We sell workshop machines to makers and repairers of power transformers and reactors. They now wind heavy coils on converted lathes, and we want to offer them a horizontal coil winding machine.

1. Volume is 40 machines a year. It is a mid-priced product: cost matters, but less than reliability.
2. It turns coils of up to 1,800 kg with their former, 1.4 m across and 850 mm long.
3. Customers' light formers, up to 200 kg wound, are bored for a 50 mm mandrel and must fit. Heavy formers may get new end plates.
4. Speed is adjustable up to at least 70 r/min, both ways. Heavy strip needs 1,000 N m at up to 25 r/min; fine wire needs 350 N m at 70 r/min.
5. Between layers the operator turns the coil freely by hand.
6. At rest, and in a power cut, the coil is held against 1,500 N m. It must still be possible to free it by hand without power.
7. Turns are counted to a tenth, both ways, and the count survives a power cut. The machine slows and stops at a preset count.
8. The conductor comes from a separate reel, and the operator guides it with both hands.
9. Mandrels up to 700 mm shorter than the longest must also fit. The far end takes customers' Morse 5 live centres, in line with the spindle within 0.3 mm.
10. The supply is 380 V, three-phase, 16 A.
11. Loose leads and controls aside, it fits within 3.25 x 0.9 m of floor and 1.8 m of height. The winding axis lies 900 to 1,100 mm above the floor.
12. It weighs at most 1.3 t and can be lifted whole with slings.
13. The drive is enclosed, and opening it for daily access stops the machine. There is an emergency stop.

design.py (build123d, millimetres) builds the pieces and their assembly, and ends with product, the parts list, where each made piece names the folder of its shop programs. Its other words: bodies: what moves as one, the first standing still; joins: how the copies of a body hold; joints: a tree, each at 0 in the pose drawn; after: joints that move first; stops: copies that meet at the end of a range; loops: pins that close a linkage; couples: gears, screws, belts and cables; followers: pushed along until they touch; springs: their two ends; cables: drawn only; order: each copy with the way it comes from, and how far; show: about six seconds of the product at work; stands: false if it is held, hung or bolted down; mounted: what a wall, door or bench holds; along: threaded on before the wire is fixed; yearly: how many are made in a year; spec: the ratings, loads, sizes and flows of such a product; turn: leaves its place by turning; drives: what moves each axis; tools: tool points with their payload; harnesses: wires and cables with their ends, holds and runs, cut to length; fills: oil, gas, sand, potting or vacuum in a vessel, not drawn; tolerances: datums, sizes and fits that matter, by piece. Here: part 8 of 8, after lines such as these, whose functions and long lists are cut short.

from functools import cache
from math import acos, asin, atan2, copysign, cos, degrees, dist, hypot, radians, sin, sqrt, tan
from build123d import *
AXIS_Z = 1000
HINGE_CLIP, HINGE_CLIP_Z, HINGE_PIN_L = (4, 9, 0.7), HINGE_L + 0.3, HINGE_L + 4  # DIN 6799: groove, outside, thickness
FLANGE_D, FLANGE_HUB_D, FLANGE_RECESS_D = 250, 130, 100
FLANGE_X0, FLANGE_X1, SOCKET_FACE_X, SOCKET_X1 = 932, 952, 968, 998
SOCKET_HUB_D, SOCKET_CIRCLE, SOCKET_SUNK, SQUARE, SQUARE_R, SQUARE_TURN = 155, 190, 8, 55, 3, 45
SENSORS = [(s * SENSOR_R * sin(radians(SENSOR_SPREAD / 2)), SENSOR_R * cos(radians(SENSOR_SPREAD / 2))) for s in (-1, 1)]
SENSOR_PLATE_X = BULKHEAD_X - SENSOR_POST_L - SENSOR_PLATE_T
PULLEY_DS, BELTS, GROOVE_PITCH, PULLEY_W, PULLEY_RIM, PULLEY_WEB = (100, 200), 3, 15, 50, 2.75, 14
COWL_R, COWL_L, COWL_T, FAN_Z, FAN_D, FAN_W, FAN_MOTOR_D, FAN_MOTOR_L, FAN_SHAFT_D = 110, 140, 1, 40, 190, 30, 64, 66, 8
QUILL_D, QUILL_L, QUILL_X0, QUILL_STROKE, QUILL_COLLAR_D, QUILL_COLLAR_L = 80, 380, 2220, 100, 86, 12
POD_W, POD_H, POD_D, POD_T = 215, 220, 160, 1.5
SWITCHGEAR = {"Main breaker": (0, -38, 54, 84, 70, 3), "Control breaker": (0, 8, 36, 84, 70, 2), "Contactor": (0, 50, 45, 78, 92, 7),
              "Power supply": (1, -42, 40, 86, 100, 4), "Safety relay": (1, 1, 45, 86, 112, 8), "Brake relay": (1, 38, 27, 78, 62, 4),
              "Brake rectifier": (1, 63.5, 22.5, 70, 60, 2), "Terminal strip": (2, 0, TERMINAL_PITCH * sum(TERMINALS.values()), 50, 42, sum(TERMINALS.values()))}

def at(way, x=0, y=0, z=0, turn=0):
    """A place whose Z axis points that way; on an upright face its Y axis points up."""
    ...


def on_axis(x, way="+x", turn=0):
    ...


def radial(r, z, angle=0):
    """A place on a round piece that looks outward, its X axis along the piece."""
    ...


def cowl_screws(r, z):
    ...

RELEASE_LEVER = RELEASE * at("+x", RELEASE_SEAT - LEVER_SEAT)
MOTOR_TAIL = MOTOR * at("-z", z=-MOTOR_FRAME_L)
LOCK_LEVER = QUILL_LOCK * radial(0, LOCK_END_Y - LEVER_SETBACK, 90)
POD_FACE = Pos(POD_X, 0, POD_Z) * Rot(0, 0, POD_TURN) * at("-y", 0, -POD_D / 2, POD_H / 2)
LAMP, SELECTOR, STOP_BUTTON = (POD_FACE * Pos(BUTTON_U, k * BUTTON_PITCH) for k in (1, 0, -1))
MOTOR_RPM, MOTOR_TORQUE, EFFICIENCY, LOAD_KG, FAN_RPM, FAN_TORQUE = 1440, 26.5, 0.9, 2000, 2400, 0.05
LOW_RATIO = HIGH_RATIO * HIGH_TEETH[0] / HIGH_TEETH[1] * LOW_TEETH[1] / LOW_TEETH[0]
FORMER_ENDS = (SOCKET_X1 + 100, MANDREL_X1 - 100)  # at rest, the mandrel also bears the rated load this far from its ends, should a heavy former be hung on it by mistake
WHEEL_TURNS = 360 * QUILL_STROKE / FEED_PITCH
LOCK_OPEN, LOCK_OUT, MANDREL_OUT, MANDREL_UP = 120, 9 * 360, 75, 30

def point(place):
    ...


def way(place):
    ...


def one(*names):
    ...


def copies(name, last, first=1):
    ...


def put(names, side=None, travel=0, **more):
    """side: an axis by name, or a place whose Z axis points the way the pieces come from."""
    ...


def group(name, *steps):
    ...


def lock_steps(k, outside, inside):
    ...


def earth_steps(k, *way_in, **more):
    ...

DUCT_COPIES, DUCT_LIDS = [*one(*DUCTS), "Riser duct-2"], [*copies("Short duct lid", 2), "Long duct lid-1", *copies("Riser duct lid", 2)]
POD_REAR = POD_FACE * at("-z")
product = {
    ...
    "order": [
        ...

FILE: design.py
        put("Drip oiler-1", path=[[0, 0, 12], [-360, 0, 0]]), put("Pipe union-1", path=[[0, 0, -12], [-360, 0, 0]]), put("Oil pipe-1", path=[[0, 0, -14], [-500, 0, 0]]),
        group("motor", put(one("Motor case", "Motor shaft")), put("Motor gland-1", "+x", 20), put("Motor eye bolt-1", "+z", 30),
              put(one("Fan cowl", "Fan motor", "Motor fan"), "+x", 120), put("Cowl gland-1", "+y", 20),
              *[put(f"Cowl screw-{k}", MOTOR_TAIL * place, 30) for k, place in enumerate(cowl_screws(COWL_R, 0), 1)],
              put("Motor key-1", "-y", 20), put("Motor pulley-1", "-x", 70), put("Pulley washer-1", "-x", 20), put("Pulley lock washer-1", "-x", 20),
              put("Pulley bolt-1", "-x", 30), put("Motor plate-1", "-z", 20),
              *[put(copies(f"Motor {kind}", k + 1, k), path=[[0, 0, 37], [-320, 0, 0]]) for k in (3, 1) for kind in ("washer", "bolt")]),
        put("@motor", path=[[0, 25, 0], [-660, 0, 0]]),
        *[put([f"Motor plate {kind}-{k}", f"Motor plate {kind}-{k + 2}"], path=[[0, 0, 41], [0, aside, 0], [-460, 0, 0]])
          for kind in ("washer", "bolt") for k, aside in ((1, -34), (2, 60))],
        group("jack", put("Jack screw-1"), put("Jack nut-1", "-y", 80)), put("@jack", path=[[0, 62, 0], [0, 0, 40], [0, -60, 0], [-360, 0, 0]]),
        put("Gearbox pulley-1", "-x", 200), put("Input washer-1", "-x", 150), put("Input lock washer-1", "-x", 150), put("Input bolt-1", "-x", 160),

        put(copies("V belt", BELTS), in_place="wound"),  # endless: slipped over the pulleys with the motor slid in

        group("quill", put("Quill-1"), put("Feed nut-1", "+x", 60), put(copies("Feed nut screw", 3), "+x", 30)),
        group("end cap", put("End cap-1"), put("Feed bush-1", "+x", 30)),
        group("feed", put("Feed screw-1"), put("Thrust bearing-1", "+x", 80), put("@end cap", "+x", 90), put("Thrust bearing-2", "+x", 60), put("Handwheel key-1", "+z", 20)),
        group("tailstock", put("Tailstock foot-1"), put("Column-1", "+z", 20), put("Gusset-1", "-y", 30), put("Gusset-2", "+y", 30), put("Barrel-1", "+z", 60),
              put(copies("Guide key", 2), "-z", 20), put(copies("Guide key screw", 4), "-z", 30), put("Quill wiper-1", "-x", 20), put("@quill", "-x", 300),
              put(["Guide screw-1", *copies("Grease nipple", 4, 3)], "+y", 50), put("Guide screw nut-1", "+y", 20),
              put("@feed", "+x", 320), put(copies("End cap screw", 4), "+x", 90), put("Handwheel-1", "+x", 50), put("Handwheel washer-1", "+x", 30),
              put("Handwheel nut-1", "+x", 30), put("Wheel handle-1", "+x", 30), put("Lock pad-1", "-y", 50), put("Lock screw-1", "-y", 40),
              put("Lever-2", LOCK_LEVER, 30), put("Ball knob-2", LOCK_LEVER, 30), put(["Live centre body-1", "Live centre point-1"], "-x", 145)),
        put(copies("T nut", 4), "+x", 400), put(copies("Slot stop", 2), "+x", 30), put(copies("Slot stop screw", 4), "+z", 40),
        group("mandrel", put("Mandrel-1"), put(copies("Mandrel nut", 2), "+x", 650)),
        put("@mandrel", "+x", MANDREL_OUT), put("Mandrel clamp screw-1", at("+x") * radial(0, 0, SQUARE_TURN + 90), 110),
        put("@tailstock", path=[[25, 0, 0], [0, 0, 200]]), *[put(copies(f"Foot {kind}", 4), "+z", 60) for kind in ("washer", "bolt")],

        put("Tail stub-1", "+z", 30), put(copies("Stub bolt", 4), "+z", 60),

        group("post", put("Post flange-1"), put("Post-1", "+z", 20)),
        put("@post", "+z", 20), put(copies("Post screw", 4), "+z", 100),
        group("bezel", put("Counter bezel-1"), put(copies("Bezel insert", 4), POD_REAR, 10), put("Counter window-1", POD_FACE, 10)),
        group("display", put("Display board-1"), put(copies("Counter key", 4), POD_FACE, 10)),
        group("pod back", put("Pod back-1"), put(copies("Board standoff", 4), POD_REAR, 20), put("Counter board-1", POD_FACE, 10), put(copies("Board screw", 4), POD_FACE, 10)),
        group("pod", put("Pod shell-1"), put("Pod floor-1", POD_REAR, POD_D), put("Pod spigot-1", "+z", 80), put(["Pod tie bar-1", "Earth stud-4"], POD_REAR, 100),
              put(copies("Pod lug", 2), POD_REAR, 20), *earth_steps(4, "+z", 30), put("@bezel", POD_FACE, 20),
              put(copies("Display spacer", 4), POD_REAR, 100), put("@display", path=[[100 * v for v in way(POD_REAR)], [0, 0, -30], [100 * v for v in way(POD_REAR)]]),
              put(copies("Display screw", 4), POD_REAR, 100),
              put(one("Keypad", "Keypad keys", "Keypad display"), POD_FACE, 20), put(copies("Keypad screw", 2), POD_REAR, 100),
              put(one("Signal lamp", "Lamp lens"), POD_FACE, 30), put(one("Selector switch", "Selector knob"), POD_FACE, 30),
              put(one("Stop switch", "Stop mushroom"), POD_FACE, 30),
              put(["Lamp nut-1", *copies("Contact block", 2)], POD_REAR, 180)),
        put("@pod", "+z", 80), put("Pod lock screw-1", "+y", 30),

        group("box", put("Electrical box-1"), put(["Earth stud-2", "Earth stud-5"], "+y", 100), *earth_steps(2, "+x", 30), *earth_steps(5, "+x", 30),
              put("Box frame-1", "+y", 20), put(copies("Box hinge pin", 2), "-x", 20), put("Box gasket-1", "+y", 20)),
        group("panel", put("Mounting plate-1"), put([*copies("DIN rail", 2), *DUCT_COPIES[:3], *one("Terminal rail", "Inverter", "Inverter heat sink")], "+y", 20),
              put(DUCT_COPIES[3:], "+y", 60),
              put([*copies("DIN rail screw", 6), *copies("Duct screw", 10), *copies("Inverter screw", 4)], "+y", 150)),
        put("@box", "+y", 30), put(copies("Plate spacer", 4), "+y", 160), put("@panel", "+y", 160), put(copies("Box bolt", 4), "+y", 160),
        put(copies("Grommet", 2), "+y", 160), put("Lead grommet-1", path=[[0, -30, 0], [-480, 0, 0]]), put("Bulkhead grommet-1", path=[[-40, 0, 0], [0, 0, -40], [-340, 0, 0]]),
        put(one(*SWITCHGEAR), "+y", 160),
        put(one("Isolator", "Isolator knob"), "-x", 30), put("Isolator contacts-1", path=[[25, 0, 0], [0, 130, 0]]), put("Outlet filter-1", "-x", 30),
        put(one("Filter fan", "Supply gland", "Pedal gland"), "-z", 50), put(one("Supply gland nut", "Pedal gland nut"), path=[[0, 0, 30], [0, 130, 0]]),
        put("Braking resistor-1", path=[[0, -40, 0], [-300, 0, 0]]), put(copies("Resistor screw", 2), "-y", 50),
        put(one("Foot switch", "Pedal"), "+y", 150), put(DUCT_LIDS[:3], "+y", 110), put(DUCT_LIDS[3:], "+y", 110),
        put("Door interlock-1", "-x", 70), put("Interlock nut-1", "-x", 30), put("Interlock nut-2", path=[[45, 0, 0], [0, 60, 0], [-120, 0, 0]]),
        put("@pod back", POD_REAR, 30), put(copies("Pod screw", 4), POD_REAR, 20),
        group("drive door", put("Drive door-1"), put(copies("Door hinge eye", 2), "-x", 20), *lock_steps(1, "-x", "+x"),
              put("Interlock magnet-1", "+x", 30), put("Magnet screw-1", "-x", 20)),
        group("box door", put("Box door-1"), put("Box frame-2", "-y", 20), put(copies("Box hinge eye", 2), "-x", 20), put("Earth stud-3", "-y", 30), *earth_steps(3, "-y", 30),
              *lock_steps(2, "+y", "-y")),
        put("Lever-3", RELEASE_LEVER, 130), put("Ball knob-3", RELEASE_LEVER, 30),
        put("Hatch cover-1", path=[[0, 9, 0], [0, 15, -15], [0, 0, -60], [0, 20, 0]]), put(copies("Hatch screw", 4), "+y", 30),
        put("Top hatch cover-1", "+y", 20), put(copies("Top hatch screw", 4), "+y", 30),
        put("@drive door", path=[[0, 0, HINGE_PIN_L + 1], [0, 14, 0], [-60, 0, 0]]), put("@box door", path=[[0, 0, HINGE_PIN_L + 1], [-14, 0, 0], [0, 60, 0]]),
        put(copies("Hinge clip", 2), "+y", 20), put(copies("Hinge clip", 4, 3), "-x", 20), put("Door filter-1", "+y", 30),
        put([*copies("Flap", 2), "Data plate-1"], "-y", 20), put([*copies("Flap screw", 2), *copies("Data plate screw", 4)], "-y", 20),
        put(copies("Flap", 4, 3), "+y", 20), put(copies("Flap screw", 4, 3), "+y", 20), put("Warning plate-1", "+x", 20),
    ],
    "show": [
        {"move": {"quill lock": LOCK_OPEN}, "seconds": 0.5},
        {"move": {"handwheel": WHEEL_TURNS}, "seconds": 1.2},
        {"move": {"tailstock": 90}, "seconds": 0.7},
        {"move": {"handwheel": 0.9 * WHEEL_TURNS}, "seconds": 0.7},
        {"move": {"quill lock": 0, "selector": 45}, "seconds": 0.5},
        {"move": {"pedal": 10}, "seconds": 0.2},
        {"move": {"spindle": 1440, "live centre": 1440, "motor fan": 3600}, "seconds": 3, "steady": True},
    ],
    # Each pair is bolted up, drilled and reamed for its two dowels through both pieces, and stays a matched pair
    "tolerances": {"together": [["Gear case", "Gear cover"], ["Drive flange", "Socket plate"]]},
    "spec": {"size": [2915, 810, 1615], "grams": 1100000, "volts": 380, "watts": 4000,
             "work": [{"drive": "handwheel", "by": "hand", "out": "quill", "travel": QUILL_STROKE, "newtons": 3000}],
             # The rated coil, half on each end plate of its former: hung on the resting mandrel by mistake, and turning on the socket plate's rim; and the torque of the low range
             "loads": [*[{"on": "Mandrel-1", "newtons": 9.81 * LOAD_KG / 2, "way": [0, 0, -1], "at": [x, 0, AXIS_Z]} for x in FORMER_ENDS],
                       {"on": "Socket plate-1", "newtons": 9.81 * LOAD_KG / 2, "way": [0, 0, -1], "at": [(FLANGE_X1 + SOCKET_FACE_X) / 2, 0, AXIS_Z + FLANGE_D / 2]},
                       {"joint": "spindle", "newton_metres": round(MOTOR_TORQUE * LOW_RATIO * EFFICIENCY)}],
             "mates": [["Quill-1", "MT5 socket"], ["Motor plate-1", "IEC 112M base"], ["Motor pulley-1", "keyed hub 28"], ["Drive flange-1", "keyed hub 80"],
                       ["Drive sprocket-1", "keyed hub 40"], ["Layshaft-1", "shaft seat 6207"], ["Output shaft-1", "shaft seat 6209"],
                       ["Pod shell-1", "22 hole", point(STOP_BUTTON), way(STOP_BUTTON)],
                       ["Sensor plate-1", "sensor bracket M12", point(on_axis(SENSOR_PLATE_X) * Pos(*SENSORS[0])), [-1, 0, 0]]]},
}
